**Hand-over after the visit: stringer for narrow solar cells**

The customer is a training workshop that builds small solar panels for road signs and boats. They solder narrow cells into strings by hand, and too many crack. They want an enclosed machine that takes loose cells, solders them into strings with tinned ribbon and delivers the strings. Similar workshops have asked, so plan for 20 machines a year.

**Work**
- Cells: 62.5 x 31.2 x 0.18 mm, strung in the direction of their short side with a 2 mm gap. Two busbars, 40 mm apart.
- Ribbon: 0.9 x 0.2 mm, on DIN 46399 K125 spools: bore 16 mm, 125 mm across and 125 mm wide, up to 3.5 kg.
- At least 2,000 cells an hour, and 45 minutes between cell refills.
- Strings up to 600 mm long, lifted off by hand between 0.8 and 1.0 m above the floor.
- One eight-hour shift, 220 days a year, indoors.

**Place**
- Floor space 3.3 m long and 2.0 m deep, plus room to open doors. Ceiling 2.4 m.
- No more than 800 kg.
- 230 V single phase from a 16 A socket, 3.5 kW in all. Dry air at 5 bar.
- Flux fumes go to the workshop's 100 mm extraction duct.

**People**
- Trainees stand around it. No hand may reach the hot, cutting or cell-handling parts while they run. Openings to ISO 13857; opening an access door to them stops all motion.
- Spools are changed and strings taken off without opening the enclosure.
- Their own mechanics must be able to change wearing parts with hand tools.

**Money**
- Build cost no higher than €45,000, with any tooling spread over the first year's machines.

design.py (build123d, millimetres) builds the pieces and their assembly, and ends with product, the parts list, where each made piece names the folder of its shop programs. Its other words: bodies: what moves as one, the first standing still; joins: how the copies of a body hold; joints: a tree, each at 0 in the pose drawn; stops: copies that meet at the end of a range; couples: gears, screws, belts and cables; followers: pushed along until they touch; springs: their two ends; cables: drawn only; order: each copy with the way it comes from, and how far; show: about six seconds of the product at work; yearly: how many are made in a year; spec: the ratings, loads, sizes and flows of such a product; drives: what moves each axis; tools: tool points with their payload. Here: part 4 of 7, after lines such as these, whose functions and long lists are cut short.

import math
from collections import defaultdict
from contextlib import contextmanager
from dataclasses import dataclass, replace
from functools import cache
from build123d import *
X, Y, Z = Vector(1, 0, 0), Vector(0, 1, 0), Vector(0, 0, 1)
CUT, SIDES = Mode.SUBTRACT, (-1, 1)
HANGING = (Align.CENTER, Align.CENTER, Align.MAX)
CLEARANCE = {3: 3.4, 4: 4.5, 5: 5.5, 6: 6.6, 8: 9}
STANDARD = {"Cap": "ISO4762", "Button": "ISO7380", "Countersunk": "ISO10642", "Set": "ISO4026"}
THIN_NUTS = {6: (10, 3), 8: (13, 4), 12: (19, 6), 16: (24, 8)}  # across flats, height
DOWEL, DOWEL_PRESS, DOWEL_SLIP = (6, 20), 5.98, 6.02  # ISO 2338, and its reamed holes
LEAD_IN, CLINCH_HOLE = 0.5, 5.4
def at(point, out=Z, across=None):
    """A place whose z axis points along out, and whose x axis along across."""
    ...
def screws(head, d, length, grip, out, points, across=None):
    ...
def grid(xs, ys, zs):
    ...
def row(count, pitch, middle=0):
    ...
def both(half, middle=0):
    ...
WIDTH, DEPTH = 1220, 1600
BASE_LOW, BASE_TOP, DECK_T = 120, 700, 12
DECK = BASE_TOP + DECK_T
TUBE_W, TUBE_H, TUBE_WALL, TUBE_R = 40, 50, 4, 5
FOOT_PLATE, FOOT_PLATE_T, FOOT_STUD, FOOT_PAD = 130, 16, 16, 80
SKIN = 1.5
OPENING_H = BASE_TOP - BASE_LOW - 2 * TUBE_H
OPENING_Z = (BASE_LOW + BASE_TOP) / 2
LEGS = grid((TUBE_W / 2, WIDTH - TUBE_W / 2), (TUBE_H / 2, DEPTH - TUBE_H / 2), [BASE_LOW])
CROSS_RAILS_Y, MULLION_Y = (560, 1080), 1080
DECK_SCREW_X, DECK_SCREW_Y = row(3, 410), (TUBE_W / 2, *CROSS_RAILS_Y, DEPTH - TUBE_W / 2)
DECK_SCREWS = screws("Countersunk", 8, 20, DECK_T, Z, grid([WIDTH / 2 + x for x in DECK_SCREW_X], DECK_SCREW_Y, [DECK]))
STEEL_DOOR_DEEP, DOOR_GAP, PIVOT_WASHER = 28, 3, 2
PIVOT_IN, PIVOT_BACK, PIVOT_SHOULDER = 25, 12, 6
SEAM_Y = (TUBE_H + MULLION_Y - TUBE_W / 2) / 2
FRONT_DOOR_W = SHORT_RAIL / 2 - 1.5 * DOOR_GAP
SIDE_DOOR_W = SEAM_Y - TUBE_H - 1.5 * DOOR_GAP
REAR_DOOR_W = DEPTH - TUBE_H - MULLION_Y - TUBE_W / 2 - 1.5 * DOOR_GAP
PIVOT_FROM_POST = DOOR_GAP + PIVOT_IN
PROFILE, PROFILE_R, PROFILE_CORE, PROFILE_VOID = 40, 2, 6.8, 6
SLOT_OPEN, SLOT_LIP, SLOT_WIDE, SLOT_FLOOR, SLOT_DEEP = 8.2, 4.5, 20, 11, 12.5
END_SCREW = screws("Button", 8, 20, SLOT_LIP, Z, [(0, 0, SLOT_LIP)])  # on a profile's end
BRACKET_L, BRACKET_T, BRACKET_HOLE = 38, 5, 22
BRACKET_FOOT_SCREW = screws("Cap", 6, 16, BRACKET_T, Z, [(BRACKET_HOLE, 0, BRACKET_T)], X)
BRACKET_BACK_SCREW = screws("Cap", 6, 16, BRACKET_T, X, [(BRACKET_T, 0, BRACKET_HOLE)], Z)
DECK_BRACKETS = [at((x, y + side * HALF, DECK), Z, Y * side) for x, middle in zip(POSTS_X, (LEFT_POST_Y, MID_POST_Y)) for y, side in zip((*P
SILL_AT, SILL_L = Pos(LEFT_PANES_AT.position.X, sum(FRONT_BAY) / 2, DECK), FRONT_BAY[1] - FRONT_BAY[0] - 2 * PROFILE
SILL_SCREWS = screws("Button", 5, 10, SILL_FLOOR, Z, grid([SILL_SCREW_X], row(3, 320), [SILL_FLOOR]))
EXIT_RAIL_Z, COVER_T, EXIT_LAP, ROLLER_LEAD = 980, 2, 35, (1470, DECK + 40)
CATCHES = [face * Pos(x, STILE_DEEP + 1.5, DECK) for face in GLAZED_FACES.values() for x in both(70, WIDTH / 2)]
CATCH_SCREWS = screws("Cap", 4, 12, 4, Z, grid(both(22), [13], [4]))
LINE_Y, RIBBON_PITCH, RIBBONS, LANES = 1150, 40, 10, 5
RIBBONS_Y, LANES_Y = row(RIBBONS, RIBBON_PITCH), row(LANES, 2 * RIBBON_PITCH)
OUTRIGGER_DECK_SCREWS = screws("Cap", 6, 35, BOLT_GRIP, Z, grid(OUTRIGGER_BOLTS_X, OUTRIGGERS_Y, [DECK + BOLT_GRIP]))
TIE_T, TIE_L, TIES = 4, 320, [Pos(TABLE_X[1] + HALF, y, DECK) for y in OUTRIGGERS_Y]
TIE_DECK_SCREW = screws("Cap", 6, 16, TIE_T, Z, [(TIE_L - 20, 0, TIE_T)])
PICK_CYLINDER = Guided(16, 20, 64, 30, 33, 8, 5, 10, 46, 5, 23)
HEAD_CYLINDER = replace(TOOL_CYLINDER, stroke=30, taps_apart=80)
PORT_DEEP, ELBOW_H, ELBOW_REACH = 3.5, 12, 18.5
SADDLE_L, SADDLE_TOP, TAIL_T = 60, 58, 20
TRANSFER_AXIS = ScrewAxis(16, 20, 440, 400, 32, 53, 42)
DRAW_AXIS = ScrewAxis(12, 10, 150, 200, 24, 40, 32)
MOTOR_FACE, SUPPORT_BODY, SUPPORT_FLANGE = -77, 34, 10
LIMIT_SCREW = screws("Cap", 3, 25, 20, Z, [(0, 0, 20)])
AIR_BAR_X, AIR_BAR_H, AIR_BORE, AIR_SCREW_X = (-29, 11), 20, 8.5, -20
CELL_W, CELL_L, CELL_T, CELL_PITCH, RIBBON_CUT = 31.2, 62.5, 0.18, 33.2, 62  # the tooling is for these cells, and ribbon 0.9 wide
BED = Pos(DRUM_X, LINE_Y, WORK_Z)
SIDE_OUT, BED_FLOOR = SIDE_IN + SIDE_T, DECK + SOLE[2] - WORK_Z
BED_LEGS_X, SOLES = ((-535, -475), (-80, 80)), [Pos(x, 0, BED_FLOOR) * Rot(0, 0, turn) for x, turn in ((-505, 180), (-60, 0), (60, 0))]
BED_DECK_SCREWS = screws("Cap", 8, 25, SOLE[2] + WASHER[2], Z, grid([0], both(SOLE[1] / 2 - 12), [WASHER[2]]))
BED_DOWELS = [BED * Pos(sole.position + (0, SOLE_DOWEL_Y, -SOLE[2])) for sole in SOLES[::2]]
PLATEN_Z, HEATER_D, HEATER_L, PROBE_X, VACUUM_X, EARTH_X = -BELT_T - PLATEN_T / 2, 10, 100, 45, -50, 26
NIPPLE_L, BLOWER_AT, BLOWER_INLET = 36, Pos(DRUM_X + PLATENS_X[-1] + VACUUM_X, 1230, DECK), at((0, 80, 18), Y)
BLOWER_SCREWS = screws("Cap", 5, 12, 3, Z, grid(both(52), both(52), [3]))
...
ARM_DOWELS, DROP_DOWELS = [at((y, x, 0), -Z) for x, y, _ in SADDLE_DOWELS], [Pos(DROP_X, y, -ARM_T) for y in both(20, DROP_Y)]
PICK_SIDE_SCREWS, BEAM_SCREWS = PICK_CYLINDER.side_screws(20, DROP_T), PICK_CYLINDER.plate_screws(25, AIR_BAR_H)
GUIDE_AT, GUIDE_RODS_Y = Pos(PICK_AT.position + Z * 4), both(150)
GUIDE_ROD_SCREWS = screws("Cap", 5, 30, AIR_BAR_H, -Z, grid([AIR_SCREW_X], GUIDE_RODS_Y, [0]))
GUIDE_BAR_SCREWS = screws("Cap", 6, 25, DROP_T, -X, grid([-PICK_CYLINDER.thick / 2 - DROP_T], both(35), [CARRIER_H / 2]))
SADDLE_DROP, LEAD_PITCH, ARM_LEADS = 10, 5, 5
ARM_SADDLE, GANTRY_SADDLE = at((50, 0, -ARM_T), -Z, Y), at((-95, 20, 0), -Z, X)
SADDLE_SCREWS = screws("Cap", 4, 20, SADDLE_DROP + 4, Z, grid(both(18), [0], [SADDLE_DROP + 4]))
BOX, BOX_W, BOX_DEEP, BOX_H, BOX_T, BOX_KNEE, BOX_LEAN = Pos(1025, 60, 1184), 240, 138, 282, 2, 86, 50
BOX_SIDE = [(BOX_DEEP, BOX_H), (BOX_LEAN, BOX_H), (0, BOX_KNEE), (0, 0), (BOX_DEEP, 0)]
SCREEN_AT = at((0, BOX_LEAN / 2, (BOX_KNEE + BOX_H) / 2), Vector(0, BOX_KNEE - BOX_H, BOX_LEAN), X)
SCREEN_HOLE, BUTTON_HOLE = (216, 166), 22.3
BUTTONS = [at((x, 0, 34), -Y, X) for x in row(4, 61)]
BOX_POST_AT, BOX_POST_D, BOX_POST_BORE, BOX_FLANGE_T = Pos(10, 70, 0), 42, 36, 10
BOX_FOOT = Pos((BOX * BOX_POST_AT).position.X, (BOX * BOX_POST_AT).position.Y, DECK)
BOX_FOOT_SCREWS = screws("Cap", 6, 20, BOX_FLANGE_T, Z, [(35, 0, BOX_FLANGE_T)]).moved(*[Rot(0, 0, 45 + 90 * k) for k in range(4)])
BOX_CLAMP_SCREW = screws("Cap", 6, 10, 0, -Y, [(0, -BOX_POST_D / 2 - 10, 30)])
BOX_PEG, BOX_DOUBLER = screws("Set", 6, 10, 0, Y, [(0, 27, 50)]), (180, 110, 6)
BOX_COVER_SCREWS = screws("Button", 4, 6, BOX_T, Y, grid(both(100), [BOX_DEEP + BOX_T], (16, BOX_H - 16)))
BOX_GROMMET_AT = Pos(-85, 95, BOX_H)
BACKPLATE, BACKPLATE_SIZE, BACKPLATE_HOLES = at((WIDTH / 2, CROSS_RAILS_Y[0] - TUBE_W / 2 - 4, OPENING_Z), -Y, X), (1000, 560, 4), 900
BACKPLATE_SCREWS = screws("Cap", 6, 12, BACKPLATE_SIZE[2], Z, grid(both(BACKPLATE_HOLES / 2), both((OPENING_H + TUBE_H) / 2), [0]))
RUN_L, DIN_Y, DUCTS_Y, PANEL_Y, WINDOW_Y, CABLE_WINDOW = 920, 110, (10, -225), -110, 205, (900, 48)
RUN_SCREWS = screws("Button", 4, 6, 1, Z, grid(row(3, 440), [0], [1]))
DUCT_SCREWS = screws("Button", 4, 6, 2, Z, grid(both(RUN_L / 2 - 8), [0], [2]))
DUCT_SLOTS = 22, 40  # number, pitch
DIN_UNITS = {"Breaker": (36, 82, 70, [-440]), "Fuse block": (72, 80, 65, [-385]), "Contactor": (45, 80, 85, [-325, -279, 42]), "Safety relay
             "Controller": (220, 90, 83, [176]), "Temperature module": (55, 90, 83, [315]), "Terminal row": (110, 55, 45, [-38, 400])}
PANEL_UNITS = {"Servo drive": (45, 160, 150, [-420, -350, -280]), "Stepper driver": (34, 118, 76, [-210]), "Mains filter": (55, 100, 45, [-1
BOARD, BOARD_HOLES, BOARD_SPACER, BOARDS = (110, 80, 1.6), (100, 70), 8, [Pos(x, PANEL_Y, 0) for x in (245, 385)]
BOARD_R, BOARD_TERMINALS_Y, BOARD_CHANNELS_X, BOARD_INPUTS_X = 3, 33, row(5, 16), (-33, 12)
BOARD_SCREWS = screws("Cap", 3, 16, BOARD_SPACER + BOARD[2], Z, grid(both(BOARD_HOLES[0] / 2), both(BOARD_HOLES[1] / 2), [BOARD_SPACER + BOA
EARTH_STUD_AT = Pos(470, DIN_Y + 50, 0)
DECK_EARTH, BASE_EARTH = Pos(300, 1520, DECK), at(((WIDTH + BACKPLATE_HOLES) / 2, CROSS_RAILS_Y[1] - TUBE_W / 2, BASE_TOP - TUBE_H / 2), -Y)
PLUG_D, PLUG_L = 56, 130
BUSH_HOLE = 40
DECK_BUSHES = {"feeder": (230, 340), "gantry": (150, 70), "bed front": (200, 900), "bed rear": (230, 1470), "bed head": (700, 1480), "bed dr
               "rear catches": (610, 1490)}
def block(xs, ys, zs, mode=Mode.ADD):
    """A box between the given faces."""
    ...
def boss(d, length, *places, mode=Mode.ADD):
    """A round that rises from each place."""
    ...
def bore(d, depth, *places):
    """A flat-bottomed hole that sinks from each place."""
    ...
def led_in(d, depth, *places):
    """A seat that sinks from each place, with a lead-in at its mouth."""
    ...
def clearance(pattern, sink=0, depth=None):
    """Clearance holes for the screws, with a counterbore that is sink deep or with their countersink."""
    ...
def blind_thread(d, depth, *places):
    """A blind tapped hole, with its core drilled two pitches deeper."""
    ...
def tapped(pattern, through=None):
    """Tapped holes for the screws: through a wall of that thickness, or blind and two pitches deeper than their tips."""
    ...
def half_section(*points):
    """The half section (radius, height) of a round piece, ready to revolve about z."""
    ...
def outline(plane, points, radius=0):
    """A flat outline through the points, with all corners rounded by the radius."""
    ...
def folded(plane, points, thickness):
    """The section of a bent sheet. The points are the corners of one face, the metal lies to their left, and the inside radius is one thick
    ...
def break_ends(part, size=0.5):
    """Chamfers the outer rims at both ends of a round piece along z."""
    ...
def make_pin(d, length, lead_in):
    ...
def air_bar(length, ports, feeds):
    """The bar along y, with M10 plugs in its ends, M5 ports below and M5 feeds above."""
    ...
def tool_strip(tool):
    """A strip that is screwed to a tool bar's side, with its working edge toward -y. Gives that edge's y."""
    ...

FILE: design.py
@cache
def make_moving_blade():
    with BuildPart() as blade:
        edge = tool_strip("cutter")
        bevel = outline(Plane.YZ, [(edge - BLADE_RAKE, 0), (edge, 0), (edge + TOOL_T / math.tan(math.radians(BLADE_BEVEL)), TOOL_T), (edge - BLADE_RAKE, TOOL_T)])
        for side in SIDES:
            extrude(bevel, amount=TOOL_L / 2 + 1, dir=(side * TOOL_L / 2, BLADE_RAKE, 0), mode=CUT)
    return blade.part


@cache
def make_forming_punch():
    with BuildPart() as punch:
        edge = tool_strip("former")
        block(both(TOOL_L / 2), (edge, edge + CRIMP_DEEP), (PUNCH_SOLE, TOOL_T), CUT)
    return punch.part


@cache
def make_clamp_jaw():
    with BuildPart() as jaw:
        tool_strip("clamp")
    return jaw.part


@cache
def make_clamp_pad():
    with BuildPart() as pad:
        block(both(TOOL_T / 2), both(TOOL_L / 2), (0, CLAMP_PAD_T))
    return pad.part


@cache
def make_head_bridge():
    with BuildPart() as bridge:
        block(both(HEAD_BRIDGE_W / 2), both(SIDE_OUT), (HEAD_BRIDGE_Z, HEAD_BRIDGE_Z + BRIDGE_T))
        clearance(BRIDGE_CYLINDER_SCREWS.moved(HEAD_CYLINDER_AT))
        clearance(HEAD_BRIDGE_SCREWS.moved(Pos(-HEAD_X, 0, 0)))
        tapped(FLEX_CLEAT_SCREWS.moved(FLEX_CLEAT_AT), BRIDGE_T)
    return bridge.part


@cache
def make_head_insulator():
    with BuildPart() as insulator:
        block(both(20), both(50), (HEAD_PLATE_TOP, HEAD_PLATE_TOP + HEAD_INSULATOR_T))
        clearance(HEAD_PLATE_SCREWS.moved(HEAD_CYLINDER_AT))
    return insulator.part


@cache
def make_head_plate():
    with BuildPart() as plate:
        block(HEAD_PLATE_X, both(HOT_BAR_L / 2), (HEAD_PLATE_Z, HEAD_PLATE_TOP))
        clearance(HEAD_PLATE_SCREWS.moved(HEAD_CYLINDER_AT), HEAD_PLATE_T)
        bore(DOWEL_PRESS, HEAD_PLATE_T, Pos(HOT_BAR_HUNG_X, 0, HEAD_PLATE_TOP))
        with BuildSketch(*map(Plane, HOT_BAR_HANGERS)):
            SlotOverall(*HOT_BAR_SLOT, rotation=90)
        extrude(amount=HANGER_SHOULDER[1], mode=CUT)
        bore(6, HEAD_PLATE_T, *HOLD_DOWNS)  # M6
        boss(SPRING_D + 0.5, SPRING_FITTED, *[Pos(0, y, SPRING_Z) for y in RIBBONS_Y], mode=CUT)
        tapped(JUNCTION_SCREWS.moved(JUNCTION_AT), HEAD_PLATE_T)
    return plate.part


@cache
def make_hot_bar():
    with BuildPart() as bar:
        block(HOT_BAR_X, both(HOT_BAR_L / 2), (TIP_Z + TIP_OUT, HOT_BAR_TOP))
        bore(TIP_BORE, HOT_BAR_H, *[Pos(0, y, HOT_BAR_TOP) for y in RIBBONS_Y])
        boss(HOLD_DOWN_HOLE, AIR_GAP + HOT_BAR_H, *HOLD_DOWNS[:RIBBONS], mode=CUT)
        bore(HEATER_D, HOT_BAR_HEATER_L, *HOT_BAR_HEATERS)
        bore(HEATER_RELIEF, HOT_BAR_HEATER_L - HEATER_L, *HOT_BAR_HEATERS)
        tapped(HOT_BAR_HEATER_SCREW.moved(*HOT_BAR_HEATERS))
        blind_thread(6, 10, HOT_BAR_PROBE, HOT_BAR_EARTH, HOT_BAR_THERMOSTAT)
        blind_thread(HANGER_THREAD[0], HANGER_THREAD[1] + 2, *HOT_BAR_HANGERS)
        bore(DOWEL_SLIP, 13, Pos(HOT_BAR_HUNG_X, 0, HOT_BAR_TOP))
    return bar.part


@cache
def make_shoulder_screw():
    (shoulder, length), (d, threaded) = HANGER_SHOULDER, HANGER_THREAD
    with BuildPart() as bolt:
        boss(d, threaded, Pos(0, 0, -threaded))
        boss(shoulder, length, Pos())
        boss(13, 5.5, Pos(0, 0, length))
        break_ends(bolt)
        with BuildSketch(bolt.faces().sort_by(Axis.Z)[-1]):
            RegularPolygon(2, 6, major_radius=False)
        extrude(amount=-3.3, mode=CUT)
    return bolt.part


@cache
def make_disc_spring_stack():
    inside, outside, thick = DISC
    rise = (DISCS_Z[1] - DISCS_Z[0] + DISC_PRESS - thick) / DISCS
    rims = [((inside if k % 2 else outside) / 2, k * rise) for k in range(DISCS + 1)]
    with BuildPart() as stack:
        for (r, z), (next_r, next_z) in zip(rims, rims[1:]):
            revolve(half_section((r, z), (next_r, next_z), (next_r, next_z + thick), (r, z + thick)), Axis.Z)
    return stack.part


@cache
def make_solder_tip():
    shank = TIP_OUT + HOT_BAR_H
    with BuildPart() as tip:
        boss(TIP_BORE - TIP_PLAY, shank, Pos())
        boss(*TIP_HEAD, Pos(0, 0, shank))
        boss(TIP_SPIGOT, SPRING_FITTED - TIP_TRAVEL, Pos(0, 0, shank + TIP_HEAD[1]))
        break_ends(tip)
    return tip.part


@cache
def make_tip_spring():
    with BuildPart() as spring:
        boss(SPRING_D, SPRING_FITTED, Pos())
        boss(SPRING_D - 2 * SPRING_WIRE, SPRING_FITTED, Pos(), mode=CUT)
    return spring.part


@cache
def make_hold_down_pin():
    reach = HEAD_PLATE_Z - HEAD_CYLINDER.stroke - JOINT_TOP
    with BuildPart() as pin:
        revolve(half_section((0, -14), (3, -14), (3, 0), (4.5, 0), (4.5, 4), (3, 4), (3, 18), (1.5, 18), (1.5, reach), (0, reach)), Axis.Z)
    return pin.part


@cache
def make_junction_box():
    with BuildPart() as box:
        block(both(JUNCTION[0] / 2), both(JUNCTION[1] / 2), (0, JUNCTION[2]))
        block(both(8), both(JUNCTION[1] / 2 + 11), (0, JUNCTION_SCREWS.grip))
        clearance(JUNCTION_SCREWS)
    return box.part


@cache
def make_cable_cleat():
    with BuildPart() as cleat:
        block(both(6), both(22), (0, FLEX_CLEAT_SCREWS.grip))
        for d, y in FLEXES.items():
            bore(d, 12, at((6, y, FLEX_CLEAT_SCREWS.grip / 2), X))
        clearance(FLEX_CLEAT_SCREWS)
    return cleat.part


# ---------------------------------------------------------------- Ribbon draw and flux bench


@cache
def make_draw_base():
    with BuildPart() as base:
        with BuildSketch(Plane.XY.offset(-DRAW_BASE_T)):
            with Locations(((MOTOR_FACE + DRAW_AXIS.tail + TAIL_T) / 2, 0)):
                RectangleRounded(DRAW_AXIS.tail + TAIL_T - MOTOR_FACE, 170, 5)
        extrude(amount=DRAW_BASE_T)
        clearance(DRAW_BASE_SCREWS)
        for pattern in (*DRAW_AXIS.base_screws, COUPLING_COVER_SCREWS.moved(COUPLING_COVER_AT)):
            tapped(pattern, DRAW_BASE_T)
    return base.part


@cache
def make_coupling_cover():
    half = [(COUPLING_COVER_IN / 2, COUPLING_COVER_IN), (COUPLING_COVER_IN / 2, 0), (COUPLING_COVER_W / 2, 0)]
    with BuildPart() as cover:
        extrude(folded(Plane.YZ, [*[(-y, z) for y, z in reversed(half)], *half], COVER_T), amount=COUPLING_COVER_L / 2, both=True)
        clearance(COUPLING_COVER_SCREWS)
    return cover.part


@cache
def make_gripper_riser():
    with BuildPart() as riser:
        block(both(17.5), both(35), (-ANVIL_T - RISER_H, -ANVIL_T))
        clearance(RISER_SCREWS, RISER_H)
        tapped(ANVIL_SCREWS)
    return riser.part


@cache
def make_gripper_anvil():
    with BuildPart() as anvil:
        block(both(ANVIL_W / 2), both(GRIPPER_L / 2), (-ANVIL_T, JAW_GAP))
        block(both(ANVIL_W / 2), both(GRIPPER_L / 2 - 24), (0, JAW_GAP), CUT)
        clearance(ANVIL_SCREWS, ANVIL_T)
        clearance(GRIPPER_POST_SCREWS)
    return anvil.part


@cache
def make_jaw_bar():
    with BuildPart() as bar:
        block(both(ANVIL_W / 2), both(GRIPPER_L / 2), (JAW_GAP, JAW_GAP + JAW_BAR_T))
        boss(JAW_THREAD, JAW_BAR_T, *[Pos(0, y, JAW_GAP) for y in RIBBONS_Y], mode=CUT)  # M16 x 1.5
        clearance(GRIPPER_POST_SCREWS)
    return bar.part


@cache
def make_jaw_cylinder():
    with BuildPart() as body:
        boss(JAW_THREAD, JAW_BAR_T, Pos(0, 0, JAW_GAP))
        with BuildSketch(Plane.XY.offset(JAW_GAP + JAW_BAR_T)):
            RegularPolygon(9.5, 6, major_radius=False)
        extrude(amount=5)
        boss(14, JAW_TOP - JAW_GAP, Pos(0, 0, JAW_GAP))
        boss(5.1, 25, Pos(0, 0, JAW_GAP), mode=CUT)
        bore(5, PORT_DEEP, Pos(0, 0, JAW_TOP))
    return body.part


@cache
def make_jaw_pin():
    with BuildPart() as pin:
        boss(5, JAW_GAP + 25 - JAW_STROKE, Pos(0, 0, JAW_STROKE))
    return pin.part

@cache
def make_round_post(length):
    with BuildPart() as post:
        boss(POST_D, length, Pos())
        blind_thread(6, 16, Pos(0, 0, length), at((0, 0, 0), -Z))
    return post.part


@cache
def make_round_leg(length):
    with BuildPart() as leg:
        add(make_round_post(length))
        bore(TOMMY_HOLE, POST_D, at((POST_D / 2, 0, length - 28), X))
    return leg.part


@cache
def make_hose_bar():
    with BuildPart() as bar:
        air_bar(GRIPPER_L, RIBBONS_Y, [Pos(0, 0, AIR_BAR_H)])
        clearance(HOSE_BAR_SCREWS, AIR_BAR_H)
    return bar.part


@cache
def make_bench_frame():
    toe = [(BENCH_TOE, 0), (BENCH_TOE, BENCH_DECK_SCREWS.grip), (65, BENCH_DECK_SCREWS.grip)]
    with BuildPart() as frame:
        extrude(outline(Plane.XZ, [*[(-x, z) for x, z in reversed(toe)], *toe, (65, BENCH_LEG_H), (BENCH_X[1] + 1, BENCH_LEG_H), (BENCH_X[1] + 1, BENCH_H), (-65, BENCH_H)], 1), amount=BENCH_FRAME_T / 2, both=True)
        extrude(outline(Plane.XZ, [(-43, 30), (43, 30), (43, 96), (-43, 96)], 5), amount=BENCH_FRAME_T / 2, both=True, mode=CUT)
        led_in(BENCH_SEAT, BENCH_FRAME_T, *[BENCH_ROD_AT * at((0, 0, side * BENCH_FRAME_T / 2), Z * side, X) for side in SIDES])
        clearance(BENCH_DECK_SCREWS)
        tapped(BENCH_SCREWS)
    return frame.part


@cache
def make_bench_rod():
    (journal, journal_l), (shoulder, shoulder_l) = BENCH_JOURNAL, BENCH_SHOULDER
    with BuildPart() as rod:
        Cylinder(POST_D / 2, 2 * (BENCH_ROD_HALF - shoulder_l))
        break_ends(rod)
        Cylinder(shoulder / 2, 2 * BENCH_ROD_HALF)
        Cylinder(journal / 2, 2 * (BENCH_ROD_HALF + journal_l))
        break_ends(rod)
    return rod.part


@cache
def make_bench_plate():
    with BuildPart() as plate:
        block(BENCH_X, both(BENCH_HALF), (BENCH_H, BENCH_TOP))
        clearance(BENCH_SCREWS.moved(*BENCH_FRAMES), BENCH_T)
        clearance(CHEEK_SCREWS.moved(*CHEEKS))
        clearance(POT_SCREWS.moved(POT_AT))
    return plate.part


@cache
def make_straightener_cheek():
    with BuildPart() as cheek:
        block(both(33), (CHEEK_IN, CHEEK_IN + CHEEK_T), (BENCH_TOP, FLUX_Z + 20))
        led_in(STRAIGHTENER_D + 0.1, 10, *[at(spot + Y * CHEEK_IN, -Y) for spot in LOWER_ROLLERS])
        led_in(ECCENTRIC_D, CHEEK_T, *[at(spot + Y * (CHEEK_IN + CHEEK_T), Y) for spot in ECCENTRIC_SEATS])
        bore(4, 12, *[place * Pos(0, 0, 4) for place in ECCENTRIC_SCREWS.places])  # M4
        tapped(CHEEK_SCREWS)
    return cheek.part


@cache
def make_eccentric_bush():
    with BuildPart() as bush:
        boss(ECCENTRIC_D - 0.04, CHEEK_T, Pos(0, 0, -CHEEK_T))
        boss(18, 8, Pos())
        break_ends(bush, 0.3)
        bore(STRAIGHTENER_D + 0.1, 10, at((ECCENTRIC, 0, -CHEEK_T), -Z))
    return bush.part


@cache
def make_straightener_roller():
    with BuildPart() as roller:
        boss(STRAIGHTENER_D, 2 * CHEEK_IN + 18.6, Pos(0, 0, -CHEEK_IN - 9.3))
        break_ends(roller, 1)
    return roller.part


@cache
def make_flux_pot():
    with BuildPart() as pot:
        block(both(POT[0] / 2), both(POT[1] / 2), (0, POT[2]))
        with BuildSketch(Plane.XY.offset(POT[2])):
            RectangleRounded(POT[0] - 2 * POT_WALL, POT[1] - 40, 9)
        extrude(amount=POT_WALL - POT[2], mode=CUT)
        tapped(POT_SCREWS)
    return pot.part


@cache
def make_flux_felt():
    with BuildPart() as felt:
        block(both(POT[0] / 2 - POT_WALL), both(POT[1] / 2 - 30), (POT_WALL, FLUX_Z - BENCH_TOP + 6))
        for y in RIBBONS_Y:
            block(both(POT[0] / 2), both(0.3, y), (FLUX_Z - BENCH_TOP - 1, FLUX_Z), CUT)
    return felt.part


# ---------------------------------------------------------------- Cell feed


@cache
def make_feeder_table():
    with BuildPart() as table:
        extrude(outline(Plane.XY.offset(-TABLE_T), [(-100, -215), (55, -215), (55, 215), (-100, 215), (-100, -20), (-370, -20), (-370, -160), (-100, -160)], 5), amount=TABLE_T, dir=Z)
        clearance(LEG_TOP_SCREW.moved(*[Pos(x, y, 0) for x, y in FEEDER_LEGS]), TABLE_T)
        bore(22.2, TABLE_T, LIFT_AT)
        clearance(STEPPER_SCREWS.moved(LIFT_AT), TABLE_T)
        clearance(LIFT_FOOT_SCREWS.moved(LIFT_AT))
        bore(DOWEL_PRESS, TABLE_T, *MAGAZINE_DOWELS)
        clearance(SENSOR_POST_SCREWS)
        tapped(LIMIT_SCREW.moved(LIFT_HOME_AT), TABLE_T)
        tapped(VALVE_SCREWS.moved(VALVES_AT), TABLE_T)
        tapped(EJECTOR_SCREWS.moved(EJECTOR_AT), TABLE_T)
    return table.part


@cache
def make_magazine():
    width, length, thick = MAGAZINE
    with BuildPart() as magazine:
        with BuildSketch():
            RectangleRounded(width, length, 3)
            with Locations(*[(CELL_W / 2 - width / 2, y) for y in LANES_Y]):  # for the lift's fingers
                RectangleRounded(width, FINGER_W + 2, 2, mode=CUT)
        extrude(amount=thick)
        boss(DOWEL_PRESS, thick, *STACK_PINS, mode=CUT)
        led_in(DOWEL[0] + 0.1, thick, *[at(dowel.position, -Z) for dowel in MAGAZINE_DOWELS])
    return magazine.part


@cache
def make_magazine_pin():  # it is pressed in up to its shoulder
    (d, top), (tip, taper), (foot, foot_length), seat = STACK_PIN, STACK_PIN_POINT, STACK_PIN_FOOT, MAGAZINE[2]
    low = seat - foot_length
    with BuildPart() as pin:
        revolve(half_section((0, low), (foot / 2 - LEAD_IN, low), (foot / 2, low + LEAD_IN), (foot / 2, seat), (d / 2, seat), (d / 2, top - taper), (tip / 2, top), (0, top)), Axis.Z)
    return pin.part


@cache
def make_sensor_bar():
    with BuildPart() as bar:
        block(SENSOR_BAR_X, both(SENSOR_BAR_L / 2), SENSOR_BAR_Z)
        bore(4, SENSOR_BAR_X[1] - SENSOR_BAR_X[0], *LEVEL_SENSORS)  # M4
        clearance(SENSOR_BAR_SCREWS, 7)
        tapped(KNIFE_SCREWS.moved(KNIFE_AT))
    return bar.part


@cache
def make_air_knife():
    with BuildPart() as knife:
        block((0, KNIFE_W), both(SENSOR_BAR_L / 2), (0, KNIFE_H))
        block(both(1.5, 8.5), both(SENSOR_BAR_L / 2 - 5), both(2, KNIFE_H / 2), CUT)
        for y in LANES_Y:
            block((0, 8.5), both(10, y), both(0.1, KNIFE_H / 2 - 1.5), CUT)
        bore(5, PORT_DEEP, KNIFE_PORT)
        clearance(KNIFE_SCREWS)
    return knife.part


@cache
def make_level_sensor():
    with BuildPart() as sensor:
        revolve(half_section((0, -8), (2, -8), (2, 0), (3.5, 0), (3.5, 3), (2, 3), (2, 10), (0, 10)), Axis.Z)
    return sensor.part


@cache
def make_lift_stepper():  # NEMA 17
    with BuildPart() as motor:
        with BuildSketch(Plane.XY.offset(-TABLE_T)) as stack:
            Rectangle(42.3, 42.3)
            chamfer(stack.vertices(), 3)
        extrude(amount=-40)
        boss(22, 2, Pos(0, 0, -TABLE_T))
        block((-27, -20), both(8), (-TABLE_T - 38, -TABLE_T - 30))  # socket
        bore(8.2, 10, Pos(0, 0, 2 - TABLE_T))
        tapped(STEPPER_SCREWS, 4.5)
    return motor.part


@cache
def make_lift_screw():
    with BuildPart() as spindle:
        boss(8, 142.8, Pos(0, 0, -TABLE_T - 7.8))
    return spindle.part


@cache
def make_lift_nut():
    with BuildPart() as nut:
        boss(10.2, 15, Pos(0, 0, CARRIER_TOP - 10))
        boss(22, 3.5, Pos(0, 0, CARRIER_TOP))
        boss(8.1, 15, Pos(0, 0, CARRIER_TOP - 10), mode=CUT)
        clearance(LIFT_NUT_SCREWS)
    return nut.part


@cache
def make_lift_rod():
    with BuildPart() as rod:
        boss(LIFT_ROD_D, LIFT_ROD_L, Pos())
        blind_thread(5, 12, Pos(0, 0, LIFT_ROD_L), at((0, 0, 0), -Z))
    return rod.part


@cache
def make_ball_bush():
    with BuildPart() as bush:
        boss(*BUSH, Pos())
        boss(LIFT_ROD_D + 0.04, BUSH[1], Pos(), mode=CUT)
    return bush.part


@cache
def make_lift_carrier():
    with BuildPart() as carrier:
        block(both(15), both(66), (LIFT_COMB_Z[1], CARRIER_TOP))
        led_in(BUSH_SEAT, CARRIER_H, *[Pos(0, y, CARRIER_TOP) for y in LIFT_RODS_Y])
        bore(10.4, CARRIER_H, Pos(0, 0, CARRIER_TOP))
        clearance(LIFT_COMB_SCREWS, CARRIER_H)
        tapped(LIFT_NUT_SCREWS)
    return carrier.part


@cache
def make_lift_comb():
    reach = CELL_W / 2 - 1 - LIFT_AT.position.X
    with BuildPart() as comb:
        with BuildSketch(Plane.XY.offset(LIFT_COMB_Z[0])):
            with Locations((5, 0)):
                Rectangle(44, 2 * LANES_Y[-1] + FINGER_W)
            with Locations(*[(reach / 2, y) for y in LANES_Y]):
                Rectangle(reach, FINGER_W)
            with Locations(*[(0, y) for y in (0, *LIFT_RODS_Y)]):
                Circle(6, mode=CUT)
        extrude(amount=LIFT_COMB_Z[1] - LIFT_COMB_Z[0])
        tapped(LIFT_COMB_SCREWS, LIFT_COMB_Z[1])
    return comb.part


@cache
def make_lift_tie():  # it is the carrier's upper stop
    low, top = CARRIER_TOP + LIFT_STROKE, LIFT_ROD_L + LIFT_TIE_SCREWS.grip
    with BuildPart() as tie:
        block(both(16), both(60), (low, top))
        led_in(LIFT_ROD_D + 0.1, LIFT_ROD_L - low, *[at((0, y, low), -Z) for y in LIFT_RODS_Y])
        bore(24, top - low, Pos(0, 0, top))  # room for the nut
        clearance(LIFT_TIE_SCREWS)
    return tie.part


@cache
def make_valve_island():
    half = VALVES * VALVE_PITCH / 2 + 16
    with BuildPart() as island:
        block(both(half), both(30), (0, VALVE_SCREWS.grip))
        with Locations((0, -8, 33)), GridLocations(VALVE_PITCH, 1, VALVES, 1):
            Box(VALVE_PITCH - 1, 80, 30)
        boss(9, 12, *map(Pos, grid(row(VALVES, VALVE_PITCH), (-4, 14), [48])))
        boss(12, 16, *[at((-half, y, 9), -X) for y in (-18, 0, 18)])  # supply between two silencers
        clearance(VALVE_SCREWS)
    return island.part


@cache
def make_vacuum_ejectors():
    with BuildPart() as ejectors:
        block(both(17), both(50), (0, EJECTOR_SCREWS.grip))
        with Locations((0, 0, 30)), GridLocations(17, 1, 2, 1):
            Box(16, 74, 50)
        boss(9, 10, *map(Pos, grid(both(8.5), [20], [55])))
        clearance(EJECTOR_SCREWS)
    return ejectors.part


@cache
def make_nest_plate():
    with BuildPart() as plate:
        extrude(outline(Plane.XY.offset(-TABLE_T), [(-100, -215), (85, -215), (85, 205), (-100, 205)], 5), amount=TABLE_T, dir=Z)
        clearance(LEG_TOP_SCREW.moved(*[Pos(x, y, 0) for x, y in NEST_LEGS]), TABLE_T)
        clearance(PUSHER_FOOT_SCREWS.moved(X_PUSHER_AT, Y_PUSHER_AT))
        bore(DATUM_HOLE, TABLE_T, *[pin * Pos(0, 0, 8) for pin in DATUM_PINS])
    return plate.part


@cache
def make_nest_pad():
    with BuildPart() as pad:
        with BuildSketch():
            RectangleRounded(CELL_W - 3.2, CELL_L - 3.5, 2)
        extrude(amount=PAD_T)
    return pad.part


@cache
def make_pusher_sponge():
    with BuildPart() as sponge:
        block(both(SPONGE[0] / 2), both(SPONGE[1] / 2), (0, SPONGE[2]))
    return sponge.part


@cache
def make_datum_pin():
    return make_pin(DATUM_PIN, 12, 0.3)


@cache
def make_pusher_bar():
    face = -CELL_W / 2 - PUSHER_BACK
    with BuildPart() as bar:
        block((face - PUSHER_T, face), both(LANES_Y[-1] + 25), (SLIDE_PLAY, SLIDE_PLAY + 25))
        clearance(PUSHER_SCREWS.moved(X_PUSHER_AT), PUSHER_T)
    return bar.part


@cache
def make_pusher_comb():
    faces, zs = [lane - CELL_L / 2 - PUSHER_BACK for lane in LANES_Y], (SLIDE_PLAY, SLIDE_PLAY + FINGER_T)
    with BuildPart() as comb:
        block((19.5, 29.5), (faces[0] - 3, faces[-1]), zs)
        for face in faces:
            block((-SPONGE[0] / 2, 20), (face - 3, face), zs)
        block((29, Y_PUSHER_AT.position.X + 27), (LINK_Y, LINK_Y + PUSHER_T), zs)
        tapped(LINK_SCREWS, FINGER_T)
    return comb.part


@cache
def make_pusher_link():
    with BuildPart() as link:
        block(both(27, Y_PUSHER_AT.position.X), (LINK_Y, LINK_Y + PUSHER_T), (SLIDE_PLAY + FINGER_T, SLIDE_PLAY + FINGER_T + 20))
        clearance(PUSHER_SCREWS.moved(Y_PUSHER_AT), PUSHER_T)
        clearance(LINK_SCREWS, 5)
    return link.part


# ---------------------------------------------------------------- Gantry and pick arm


@cache
def make_gantry_plate():
    with BuildPart() as plate:
        with BuildSketch():
            RectangleRounded(*GANTRY_PLATE[:2], 4)
        extrude(amount=GANTRY_PLATE[2])
        clearance(COLUMN_TOP_SCREWS, GANTRY_PLATE[2])
        for pattern in TRANSFER_AXIS.base_screws:
            tapped(pattern.moved(TRANSFER_AT))
        tapped(SADDLE_SCREWS.moved(GANTRY_SADDLE))
    return plate.part


@cache
def make_gantry_column():
    length = GANTRY_H - 2 * FLANGE_FLOOR
    with BuildPart() as column:
        boss(COLUMN_D, length, Pos())
        blind_thread(8, 20, Pos(0, 0, length), at((0, 0, 0), -Z))
        bore(TOMMY_HOLE, COLUMN_D, at((COLUMN_D / 2, 0, length - 32), X))  # under the upper flange
    return column.part


@cache
def make_column_flange():
    seat, hole = COLUMN_D / 2 + 0.05, CLEARANCE[8] / 2
    with BuildPart() as flange:
        revolve(half_section((hole, 0), (28, 0), (28, 10), (21, 12), (21, 44), (20, 45), (seat + 0.5, 45), (seat, 44.5), (seat, FLANGE_FLOOR), (hole, FLANGE_FLOOR)), Axis.Z)
    return flange.part


@cache
def make_pick_arm():
    far = DROP_Y + DROP_W / 2 + 4
    with BuildPart() as arm:
        corners = [(-36, -38), (DROP_X + 14, -38), (DROP_X + 14, far), (DROP_X - 30, far), (DROP_X - 80, ARM_NECK), (-36, 38)]
        extrude(outline(Plane.XY.offset(-ARM_T), corners, 10), amount=ARM_T, dir=Z)
        clearance(ARM_SCREWS)
        clearance(DROP_SCREWS)
        boss(DOWEL_SLIP, ARM_T, ARM_DOWELS[0], DROP_DOWELS[0], mode=CUT)
        with BuildSketch():
            for dowel, turn in ((ARM_DOWELS[1], 0), (DROP_DOWELS[1], 90)):
                with Locations((dowel.position.X, dowel.position.Y)):
                    SlotOverall(ARM_SLOT, DOWEL_SLIP, rotation=turn)
        extrude(amount=-ARM_T, mode=CUT)
        tapped(SADDLE_SCREWS.moved(ARM_SADDLE), ARM_T)
    return arm.part


@cache
def make_cable_saddle():
    with BuildPart() as saddle:
        block(both(23), both(6), (0, SADDLE_SCREWS.grip))
        block(both(ARM_LEADS * LEAD_PITCH / 2), both(6), both(2, SADDLE_DROP), CUT)
        clearance(SADDLE_SCREWS)
    return saddle.part


@cache
def make_pick_drop_plate():
    with BuildPart() as plate:
        block(both(DROP_T / 2, DROP_X), both(DROP_W / 2, DROP_Y), (PICK_AT.position.Z - PICK_CYLINDER.length, -ARM_T))
        clearance(PICK_SIDE_SCREWS.moved(PICK_AT))
        clearance(GUIDE_BAR_SCREWS.moved(GUIDE_AT))
        tapped(DROP_SCREWS)
        bore(DOWEL_PRESS, 13, *DROP_DOWELS)
    return plate.part


@cache
def make_guide_bar():
    with BuildPart() as bar:
        block(both(PICK_CYLINDER.thick / 2), both(GUIDE_RODS_Y[1] + 15), (0, CARRIER_H))
        led_in(BUSH_SEAT, CARRIER_H, *[Pos(0, y, CARRIER_H) for y in GUIDE_RODS_Y])
        tapped(GUIDE_BAR_SCREWS)
    return bar.part


@cache
def make_pick_beam():
    with BuildPart() as beam:
        air_bar(BEAM_L, CUPS_Y, BEAM_FEEDS)
        clearance(GUIDE_ROD_SCREWS)
        clearance(BEAM_SCREWS.moved(PICK_AT).seen_from(BEAM_AT))
    return beam.part


@cache
def make_suction_cup():
    with BuildPart() as cup:
        revolve(half_section((0.75, -4.5), (2.5, -4.5), (2.5, 0), (4.5, 0), (4.5, 4), (3.5, 4), (3.5, 20), (2, 20), (2, CUP_L - 4), (4, CUP_L), (3.4, CUP_L), (0.75, CUP_L - 2)), Axis.Z)
    return cup.part


# ---------------------------------------------------------------- Operator box


@cache
def make_box_shell():
    with BuildPart() as shell:
        extrude(folded(Plane.YZ, [(BOX_DEEP, BOX_H - 26), *BOX_SIDE, (BOX_DEEP, 26)], BOX_T), amount=BOX_W / 2, both=True)
        with Locations(SCREEN_AT):
            Box(*SCREEN_HOLE, 3 * BOX_T, mode=CUT)
        bore(BUTTON_HOLE, BOX_T, *BUTTONS)
        bore(12, BOX_T, BOX_GROMMET_AT)
        boss(BOX_POST_BORE, BOX_T, BOX_POST_AT, mode=CUT)
        bore(CLINCH_HOLE, 2 * BOX_T, *BOX_COVER_SCREWS.places)
    return shell.part


@cache
def make_box_side():
    with BuildPart() as side:
        extrude(outline(Plane.YZ, BOX_SIDE, 2 * BOX_T), amount=BOX_T / 2, both=True)
    return side.part


@cache
def make_box_cover():
    with BuildPart() as cover:
        block(both(BOX_W / 2), (BOX_DEEP, BOX_DEEP + BOX_T), (BOX_T, BOX_H - BOX_T))
        clearance(BOX_COVER_SCREWS)
    return cover.part


@cache
def make_clinch_nut():
    with BuildPart() as nut:
        revolve(half_section((2, -0.9), (2.7, -0.9), (2.7, 0), (3.95, 0), (3.95, 2), (2, 2)), Axis.Z)
    return nut.part


@cache
def make_box_doubler():
    with BuildPart() as doubler:
        with BuildSketch():
            RectangleRounded(*BOX_DOUBLER[:2], 10)
            Circle(BOX_POST_BORE / 2, mode=CUT)
        extrude(amount=-BOX_DOUBLER[2])
    return doubler.part


@cache
def make_box_post():
    top = BOX.position.Z - DECK - BOX_DOUBLER[2]
    with BuildPart() as post:
        boss(BOX_POST_D, top - BOX_FLANGE_T, Pos(0, 0, BOX_FLANGE_T))
        bore(BOX_POST_BORE, top, Pos(0, 0, top))
        bore(6.2, 14, *BOX_PEG.places)
    return post.part


@cache
def make_post_flange():
    seat, hole = BOX_POST_D / 2 + 0.15, BOX_POST_BORE / 2
    with BuildPart() as flange:
        revolve(half_section((hole, 0), (44, 0), (44, BOX_FLANGE_T), (27, BOX_FLANGE_T), (27, 69), (26, 70), (seat + 0.5, 70), (seat, 69.5), (seat, BOX_FLANGE_T), (hole, BOX_FLANGE_T)), Axis.Z)
        clearance(BOX_FOOT_SCREWS)
        bore(6, 14, *BOX_CLAMP_SCREW.places, *BOX_PEG.places)  # M6
    return flange.part


@cache
def make_screen_case():
    with BuildPart() as case:
        with BuildSketch():
            RectangleRounded(236, 190, 5)
        extrude(amount=6)
        block(both(SCREEN_HOLE[0] / 2 - 0.3), both(SCREEN_HOLE[1] / 2 - 0.3), (-32, 0))
        block(both(SCREEN_HOLE[0] / 2 + 0.5), both(15), (-BOX_T - 5, -BOX_T))  # fixing clips
        block(both(108), both(68, 8), (3, 6), CUT)
    return case.part


@cache
def make_screen_gasket():
    with BuildPart() as gasket:
        block(both(108), both(68, 8), (3, 4))
        block(both(100), both(60, 8), (3, 4), CUT)
    return gasket.part


@cache
def make_screen_glass():
    with BuildPart() as glass:
        block(both(106.5), both(66.5, 8), (4, 5.5))
    return glass.part


def panel_neck(d):
    """The threaded neck of a unit that is held in one panel hole."""
    boss(d, 10, Pos(0, 0, -10))


def panel_nut(d, wall):
    """The nut behind the panel, on which a unit's body sits."""
    boss(d + 8, 10, Pos(0, 0, -wall - 10))
    bore(d, 10, Pos(0, 0, -wall))


@cache
def make_button_collar():
    with BuildPart() as collar:
        panel_neck(22)
        boss(29.5, 10, Pos())
        chamfer(collar.edges().group_by(Axis.Z)[-1], 1.5)
        bore(22, 5, Pos(0, 0, 10))
    return collar.part


@cache
def make_button_cap():
    with BuildPart() as cap:
        boss(22, 4.5, Pos(0, 0, 5))
    return cap.part


@cache
def make_stop_button():
    with BuildPart() as stop:
        panel_neck(22)
        revolve(half_section((0, 0), (14.75, 0), (14.75, 11), (11, 11), (11, 20), (20, 22), (20, 33), (17, 37), (0, 39)), Axis.Z)
    return stop.part


@cache
def make_key_switch():
    with BuildPart() as switch:
        add(make_button_collar())
        boss(19, 10, Pos())
        block(both(4), both(1), (10, 18))
        with BuildSketch(Plane.XZ):  # the key's bow
            with Locations((0, 27)):
                RectangleRounded(22, 22, 6)
        extrude(amount=1, both=True)
    return switch.part


@cache
def make_legend_ring(d):
    with BuildPart() as collar:
        boss(d, BOX_T - SKIN, Pos())
        boss(BUTTON_HOLE, BOX_T - SKIN, Pos(), mode=CUT)
    return collar.part


@cache
def make_contact_block():
    with BuildPart() as contacts:
        panel_nut(22, BOX_T)
        block(both(15), both(19), (-47, -BOX_T - 10))
    return contacts.part


@cache
def make_box_grommet():
    with BuildPart() as grommet:
        revolve(half_section((4, 2), (8, 2), (8, 0), (6, 0), (6, -BOX_T), (6.7, -BOX_T), (5.5, -BOX_T - 3), (4, -BOX_T - 3)), Axis.Z)
    return grommet.part


# ---------------------------------------------------------------- Controls


def foot_screws(height):
    return screws("Cap", 4, 8, 4, Z, grid([0], both(height / 2 - 6), [4]))

@cache
def make_backplate():
    width, height, thick = BACKPLATE_SIZE
    with BuildPart() as plate:
        with BuildSketch():
            RectangleRounded(width, height, 4)
            with Locations((0, WINDOW_Y)):  # the cables from the rear pass here
                SlotOverall(*CABLE_WINDOW, mode=CUT)
        extrude(amount=-thick)
        clearance(BACKPLATE_SCREWS)
        bore(6, thick, EARTH_STUD_AT)  # M6
        tapped(RUN_SCREWS.moved(Pos(0, DIN_Y, 0)), thick)
        tapped(DUCT_SCREWS.moved(*[Pos(0, y, 0) for y in DUCTS_Y]), thick)
        tapped(BOARD_SCREWS.moved(*BOARDS), thick)
        for _, high, _, xs in PANEL_UNITS.values():
            tapped(foot_screws(high).moved(*[Pos(x, PANEL_Y, 0) for x in xs]), thick)
    return plate.part


@cache
def make_edge_liner():
    (length, width), thick = CABLE_WINDOW, BACKPLATE_SIZE[2]
    with BuildPart() as liner:
        for z, high, lip in ((0, 1.5, 6), (-thick, thick, 0), (-thick - 1.5, 1.5, 1.4)):
            with BuildSketch(Plane.XY.offset(z)):
                SlotOverall(length + lip, width + lip)
                SlotOverall(length - 4, width - 4, mode=CUT)
            extrude(amount=high)
    return liner.part


@cache
def make_mounting_rail():
    half = [(13.5, 0), (13.5, 6.5), (17.5, 6.5), (17.5, 7.5), (12.5, 7.5), (12.5, 1)]
    with BuildPart() as hat:
        extrude(outline(Plane.YZ, [*half, *[(-y, z) for y, z in reversed(half)]]), amount=RUN_L / 2, both=True)
        clearance(RUN_SCREWS)
    return hat.part


@cache
def make_wire_duct():
    with BuildPart() as duct:
        block(both(RUN_L / 2), both(20), (0, 50))
        block(both(RUN_L / 2), both(18), (2, 50), CUT)
        with Locations(*[(x, 0, 32) for x in row(*DUCT_SLOTS)]):
            Box(10, 40, 36, mode=CUT)
        clearance(DUCT_SCREWS)
    return duct.part


@cache
def make_rail_unit(name):
    width, height, depth, _ = DIN_UNITS[name]
    with BuildPart() as unit:
        block(both(width / 2), both(height / 2), (1, 0.7 * depth))
        block(both(width / 2), both(height / 2 - 16), (1, depth))  # the terminals lie on the steps beside it
        block(both(width / 2), both(17.5), (6.5, 7.5), CUT)
        block(both(width / 2), both(16.9), (0, 6.5), CUT)  # leaves the hooks under the rail's lips
        bore(3.5, 3, *map(Pos, grid(row(min(width // 10, 10), 9), both(height / 2 - 8), [0.7 * depth])))
    return unit.part


@cache
def make_panel_unit(name):
    width, height, depth, _ = PANEL_UNITS[name]
    with BuildPart() as unit:
        block(both(width / 2), both(height / 2), (0, 4))
        block(both(width / 2), both(height / 2 - 12), (0, depth - 6))
        for y in both(height / 4 - 6):  # plug-in terminals
            block(both(width / 4), both(height / 10, y), (0, depth))
        clearance(foot_screws(height))
    return unit.part


@cache
def make_payoff_board():
    with BuildPart() as board:
        with BuildSketch():
            RectangleRounded(*BOARD[:2], BOARD_R)
            with GridLocations(*BOARD_HOLES, 2, 2):
                Circle(1.6, mode=CUT)
        extrude(amount=BOARD[2])
    return board.part


@cache
def make_board_spacer():
    with BuildPart() as spacer:
        boss(6, BOARD_SPACER, Pos())
        boss(3.2, BOARD_SPACER, Pos(), mode=CUT)
    return spacer.part


@cache
def make_isolator_knob():
    with BuildPart() as knob:
        panel_neck(22)
        block(both(32), both(32), (0, 4))
        boss(46, 14, Pos())
        block(both(5), both(23), (0, 30))
    return knob.part


@cache
def make_isolator_switch():
    with BuildPart() as switch:
        panel_nut(22, SKIN)
        block(both(24), both(30), (-60, -SKIN - 10))
    return switch.part


@cache
def make_mains_plug():
    with BuildPart() as plug:
        revolve(half_section((0, 30), (5.5, 30), (5.5, 0), (14, 0), (16, 24), (PLUG_D / 2, 40), (PLUG_D / 2, PLUG_L - 37), (21.75, PLUG_L - 37), (21.75, PLUG_L), (19, PLUG_L), (19, PLUG_L - 37), (0, PLUG_L - 37)), Axis.Z)
        boss(5, 34, *[Rot(0, 0, 120 * k) * Pos(8.75, 0, PLUG_L - 37) for k in range(3)])
    return plug.part


@cache
def make_mains_gland():
    with BuildPart() as gland:
        panel_neck(20)
        with BuildSketch():
            RegularPolygon(12, 6, major_radius=False)
        extrude(amount=16)
        boss(20, 26, Pos())
        bore(11.2, 36, Pos(0, 0, 26))
    return gland.part


@cache
def make_mains_gland_nut():
    with BuildPart() as nut:
        panel_nut(20, SKIN)
    return nut.part


@cache
def make_air_inlet():
    with BuildPart() as inlet:
        panel_neck(14)
        with BuildSketch():
            RegularPolygon(9.5, 6, major_radius=False)
        extrude(amount=6)
        boss(14, 20, Pos())
        bore(8, 30, Pos(0, 0, 20))
    return inlet.part


@cache
def make_air_set():
    with BuildPart() as air:
        panel_nut(14, SKIN)
        block(both(20), both(20), (-110, -SKIN - 10))
        boss(32, 62, at((0, 0, -85), Y))  # bowl
        boss(28, 55, at((0, 0, -85), -Y))  # knob
        boss(36, 34, at((0, 0, -85), X))  # gauge
        block(both(12), (-55, 0), (-50, -20))  # coil
        bore(8, 16, at((0, 0, -110), -Z))  # for the works' air line
    return air.part


@cache
def make_deck_bush():
    with BuildPart() as bush:
        r, low = BUSH_HOLE / 2 - 0.1, -DECK_T - 0.2
        revolve(half_section((17, 0), (r - 1.4, -2), (r - 1.4, low - 4), (r - 0.4, low - 4), (r + 0.7, low), (r, low), (r, 0), (23, 0), (23, 2), (17, 2)), Axis.Z)
        with Locations((0, 0, -2)), PolarLocations(r, 8):
            Box(6, 1.5, DECK_T + 4, align=HANGING, mode=CUT)
    return bush.part


@cache
def make_deck():
    origin = Pos(WIDTH / 2, DEPTH / 2, BASE_TOP)
    from_above = (BRACKET_FOOT_SCREW.moved(*DECK_BRACKETS), CATCH_SCREWS.moved(*CATCHES), OUTRIGGER_DECK_SCREWS, TIE_DECK_SCREW.moved(*TIES), DRAW_BASE_SCREWS.moved(DRAW), BOX_FOOT_SCREWS.moved(BOX_FOOT),
                  BED_DECK_SCREWS.moved(*SOLES).moved(BED), BLOWER_SCREWS.moved(BLOWER_AT), BENCH_DECK_SCREWS.moved(*BENCH_FRAMES).moved(FLUX), LEG_STUD.moved(*LEG_FEET), COLUMN_STUDS.moved(GANTRY),
                  SILL_SCREWS.moved(SILL_AT, RIGHT_SILL_AT), ENTRY_SILL_SCREWS.moved(ENTRY_SILL_AT))
    with BuildPart() as deck:
        with BuildSketch():
            RectangleRounded(WIDTH, DEPTH, PROFILE_R)
        extrude(amount=DECK_T)
        bore(BUSH_HOLE, DECK_T, *[origin.inverse() * Pos(x, y, DECK) for x, y in DECK_BUSHES.values()])
        bore(BOX_POST_BORE, DECK_T, origin.inverse() * BOX_FOOT)
        for pattern in from_above:
            tapped(pattern.seen_from(origin), DECK_T)
        bore(6, DECK_T, origin.inverse() * DECK_EARTH)  # M6
        bore(DOWEL_PRESS, DECK_T, *[origin.inverse() * place for place in (*BED_DOWELS, *PANE_STILES)])
        clearance(DECK_SCREWS.seen_from(origin))
    return deck.part


# ---------------------------------------------------------------- Order of assembly
# Each put() sets copies in their places, on their body, as one step.

PLACES, BODIES, FASTENERS = defaultdict(list), defaultdict(list, frame=[]), {}
JOINS, JOINTS, STOPS, COUPLES, FOLLOWERS, SPRINGS, DRIVES, ORDER = [], [], [], [], [], [], [], []
BENCHES = [(ORDER, Location())]


def direction(way, frame=None):
    """A direction of the present sub-assembly, or of the given place, in the machine's axes."""
    frame = frame or BENCHES[-1][1]
    return [round(v, 6) for v in (frame * Pos(way)).position - frame.position]


def point(*xyz):
    return [round(v, 3) for v in (BENCHES[-1][1] * Pos(*xyz)).position]


def copy(name, place, body="frame"):
    PLACES[name].append(BENCHES[-1][1] * place)
    BODIES[body].append(f"{name}-{len(PLACES[name])}")
    return BODIES[body][-1]


def step(copies, way=Z, travel=100, path=(), **how):
    moves = {"path": [direction(move) for move in path]} if path else {"from": direction(way), "travel": travel}
    BENCHES[-1][0].append({"put": list(copies), **moves, **how})
    return copies


def put(name, *places, way=Z, travel=100, body="frame", **how):
    copies = step([copy(name, place, body) for place in places or [Location()]], way, travel, **how)
    return copies if len(copies) > 1 else copies[0]


def put_unit(place, parts, way=Z, travel=100):
    """The parts of one bought unit, each on its body."""
    return step([copy(name, place, body) for name, body in parts.items()], way, travel)


def put_bearing(size, place, inner, outer, way, travel=40):
    return put_unit(place, {f"Bearing {size} inner": inner, f"Bearing {size} outer": outer}, way, travel)


def insert(name, places, travel, body="frame", **how):
    """Copies that each go in along their own z axis."""
    ways, copies = defaultdict(list), []
    for place in places:
        copies.append(copy(name, place, body))
        ways[tuple(direction(Z, place))].append(copies[-1])
    for way, alike in ways.items():
        step(alike, Vector(way), travel, **how)
    return copies


def screw(pattern, body="frame", sink=0, **how):
    FASTENERS[pattern.name] = {"bought": f"{STANDARD[pattern.head]} M{pattern.d}x{pattern.length}"}
    return insert(pattern.name, pattern.places, pattern.length + sink + 2, body, **how)


def hammer_nuts(pattern):
    """A nut for each screw drops into the slot, which runs along the screw's x axis, and is turned a quarter."""
    for place in pattern.places:
        seat = place * Pos(0, 0, -pattern.grip - SLOT_LIP)
        out = Vector(direction(Z, place))
        put(f"Hammer nut M{pattern.d}", seat, way=out, travel=12, turn={"at": point(seat.position), "axis": direction(out), "angle": 90})


def join(kind, copies, *others):
    JOINS.extend([one, other, kind] for one in ([copies] if isinstance(copies, str) else copies) for other in others)


def joint(name, kind, moves, spot, axis, span=None, on="frame", **more):
    JOINTS.append({"name": name, "type": kind, "on": on, "moves": moves, "at": point(spot), "axis": direction(axis), **({"range": list(span)} if span else {}), **more})


def drive(name, by, rated, peak, speed):
    DRIVES.append({"joint": name, "by": list(by), "rated": rated, "peak": peak, "speed": speed, "brake": False})


@contextmanager
def within(frame):
    """Places and directions count from this frame."""
    BENCHES.append((BENCHES[-1][0], BENCHES[-1][1] * frame))
    yield
    BENCHES.pop()


@contextmanager
def aside(name, way=Z, travel=100, frame=Location(), **how):
    """A sub-assembly that is built on the bench in its own frame, then brought in as one."""
    steps = []
    BENCHES.append((steps, BENCHES[-1][1] * frame))
    yield
    BENCHES.pop()
    BENCHES[-1][0].append({"group": name, "steps": [{"put": steps[0]["put"]}, *steps[1:]]})
    step([f"@{name}"], way, travel, **how)


RAIL_Z = both((OPENING_H + TUBE_H) / 2, OPENING_Z)
OVER = Rot(0, 180, 0)
feet = put("Foot plate", *[Pos(x, y, z - FOOT_PLATE_T / 2) * turn for (x, y, z), turn in zip(LEGS, (Rot(), Rot(180, 0, 0), OVER, Rot(0, 0, 180)))])
legs = put("Base leg", *[Pos(x, y, OPENING_Z) for x, y, _ in LEGS])
for foot, leg in zip(feet, legs):
    join("weld", foot, leg)  # all seams of the base are MIG welds, dressed flush outside
front_rails, rear_rails, left_rails, right_rails, inner_rails = [], [], [], [], []
for z, turn in zip(RAIL_Z, (OVER, Rot())):
    front_rails.append(put("Front rail", Pos(WIDTH / 2, TUBE_W / 2, z) * turn, way=-Y))
    rear_rails.append(put("Cross rail", Pos(WIDTH / 2, DEPTH - TUBE_W / 2, z) * turn, way=Y))
    left_rails.append(put("Left side rail", Pos(TUBE_W / 2, DEPTH / 2, z) * Rot(0, 0, 90), way=-X))
    right_rails.append(put("Door side rail", Pos(WIDTH - TUBE_W / 2, DEPTH / 2, z) * Rot(0, 0, 90) * turn, way=X))
    for rails, ends in ((front_rails, (0, 2)), (rear_rails, (1, 3)), (left_rails, (0, 1)), (right_rails, (2, 3))):
        join("weld", rails[-1], *[legs[k] for k in ends])
    cross_rails = put("Cross rail", *[Pos(WIDTH / 2, y, z) * turn for y in CROSS_RAILS_Y], travel=650)
    join("weld", cross_rails, left_rails[-1], right_rails[-1])
    inner_rails.append(cross_rails)
for rails, ends in ((front_rails, (0, 2)), (rear_rails, (1, 3)), (left_rails, (0, 1)), (right_rails, (2, 3))):
    join("weld", rails[0], *[feet[k] for k in ends])
for tube_copy, y in zip((front_rails[1], *inner_rails[1], rear_rails[1]), DECK_SCREW_Y):
    join("weld", insert("Weld bush M8", [Pos(WIDTH / 2 + x, y, BASE_TOP) for x in DECK_SCREW_X], 20), tube_copy)
for tube_copies, z in zip(inner_rails, RAIL_Z):
    join("weld", insert("Weld bush M6", [at((x, CROSS_RAILS_Y[0] - TUBE_W / 2, z), -Y) for x in both(BACKPLATE_HOLES / 2, WIDTH / 2)], 20), tube_copies[0])
join("weld", insert("Weld bush M6", [BASE_EARTH], 20), inner_rails[1][1])
mullion = put("Mullion", Pos(WIDTH - TUBE_W / 2, MULLION_Y, OPENING_Z), way=X)
STOP_BACK = (STEEL_DOOR_DEEP + TUBE_W) / 2
front_stop = put("Door stop bar", Pos(WIDTH / 2, STOP_BACK, OPENING_Z), way=-Y)
side_stops = put("Door stop bar", *[Pos(WIDTH - STOP_BACK, y, OPENING_Z) * Rot(0, 0, 90) for y in (SEAM_Y, MULLION_Y + TUBE_W)], way=X)
join("weld", front_stop, *front_rails)
join("weld", [mullion, *side_stops], *right_rails)
# name, piece, width, pivot, the way to its free edge, the way inward, stop bar, tube beside its pivot
STEEL_DOORS = [
    ("left front door", "Front door", FRONT_DOOR_W, (TUBE_W + PIVOT_FROM_POST, 0), X, Y, front_stop, legs[0]),
    ("right front door", "Front door", FRONT_DOOR_W, (WIDTH - TUBE_W - PIVOT_FROM_POST, 0), -X, Y, front_stop, legs[2]),
    ("side door", "Side door", SIDE_DOOR_W, (WIDTH, TUBE_H + PIVOT_FROM_POST), Y, -X, side_stops[0], legs[2]),
    ("fan door", "Fan door", SIDE_DOOR_W, (WIDTH, MULLION_Y - TUBE_W / 2 - PIVOT_FROM_POST), -Y, -X, side_stops[0], mullion),
    ("rear side door", "Rear side door", REAR_DOOR_W, (WIDTH, DEPTH - TUBE_H - PIVOT_FROM_POST), -Y, -X, side_stops[1], legs[3]),
]
for _, _, _, pivot, _, inward, _, _ in STEEL_DOORS:
    for tube_copy, side in zip(front_rails if inward == Y else right_rails, SIDES):
        join("weld", insert("Weld bush M6", [at(Vector(*pivot, OPENING_Z + side * OPENING_H / 2) + inward * PIVOT_BACK, Z * -side)], 20), tube_copy)
join("weld", put("Left skin", at((TUBE_R, DEPTH / 2, OPENING_Z), X, Y), way=-X), *left_rails)
REAR_SKIN = at((WIDTH / 2, DEPTH - TUBE_R, OPENING_Z), -Y, X)
rear_skin = put("Rear skin", REAR_SKIN, way=Y)
join("weld", rear_skin, *rear_rails)
join("weld", put("Floor sheet", Pos(WIDTH / 2, DEPTH / 2, BASE_LOW - SKIN), way=-Z), front_rails[0], rear_rails[0], left_rails[0], right_rails[0])
for k, (x, y, _) in enumerate(LEGS):
    with aside(f"foot {k + 1}", -Z, 60, Pos(x, y, 0)):
        put("Levelling foot")
        put("Thin nut M16", Pos(0, 0, BASE_LOW - FOOT_PLATE_T - THIN_NUTS[16][1]), travel=60)

def rail(name, label, start, along, length, travel, way=Z):
    """A profile with a button screw in each end, whose heads slide into the slots beside it."""
    with aside(label, way, travel, at(start, along, Z.cross(along))):
        piece = put(name)
        screw(END_SCREW.moved(Pos(0, 0, length), at((0, 0, 0), -Z)))
    return piece


def strip(name, profile_copy, middle, out, along):
    join("snap", put(name, at(middle, out, along), way=out, travel=10), profile_copy)


def bracket(place, slotted_foot=False):
    hammer_nuts(BRACKET_BACK_SCREW.moved(place))
    if slotted_foot:
        hammer_nuts(BRACKET_FOOT_SCREW.moved(place))
    put("Corner bracket", place, way=Vector(direction(Z, place)), travel=50)
    for pattern in (BRACKET_FOOT_SCREW, BRACKET_BACK_SCREW):
        screw(pattern.moved(place), sink=BRACKET_HOLE)


CYLINDERS = {}


def guided(name, size, piece, place, way, speed, newtons, on="frame", stroke=None):
    """A guided cylinder with a meter-out throttle in each port, which sets its speed, and the slide that it drives: stroke, if its tool lands before the piston does."""
    with aside(f"{name} cylinder", way, 80, place):
        parts = put_unit(Pos(), {piece: on, f"{piece} rods": name})
        insert("Speed controller", size.ports, 10, on)
        CYLINDERS[name] = size, BENCHES[-1][1]
        joint(name, "slide", name, (0, 0, size.face), Z, (0, stroke or size.stroke), on)
    drive(name, parts, newtons, newtons, speed)


def air_plugs(bar, length, body):
    plugs = screw(screws("Set", 10, 10, 0, -Y, [(0, -length / 2, AIR_BAR_H / 2)]).moved(Rot(), Rot(0, 0, 180)), body)
    join("glue", plugs, bar)  # thread sealant


def dowels(places, holder, body="frame"):
    """Dowels that are pressed halfway into the holder's face."""
    join("press", insert("Dowel", [place * Pos(0, 0, -DOWEL[1] / 2) for place in places], DOWEL[1], body), holder)
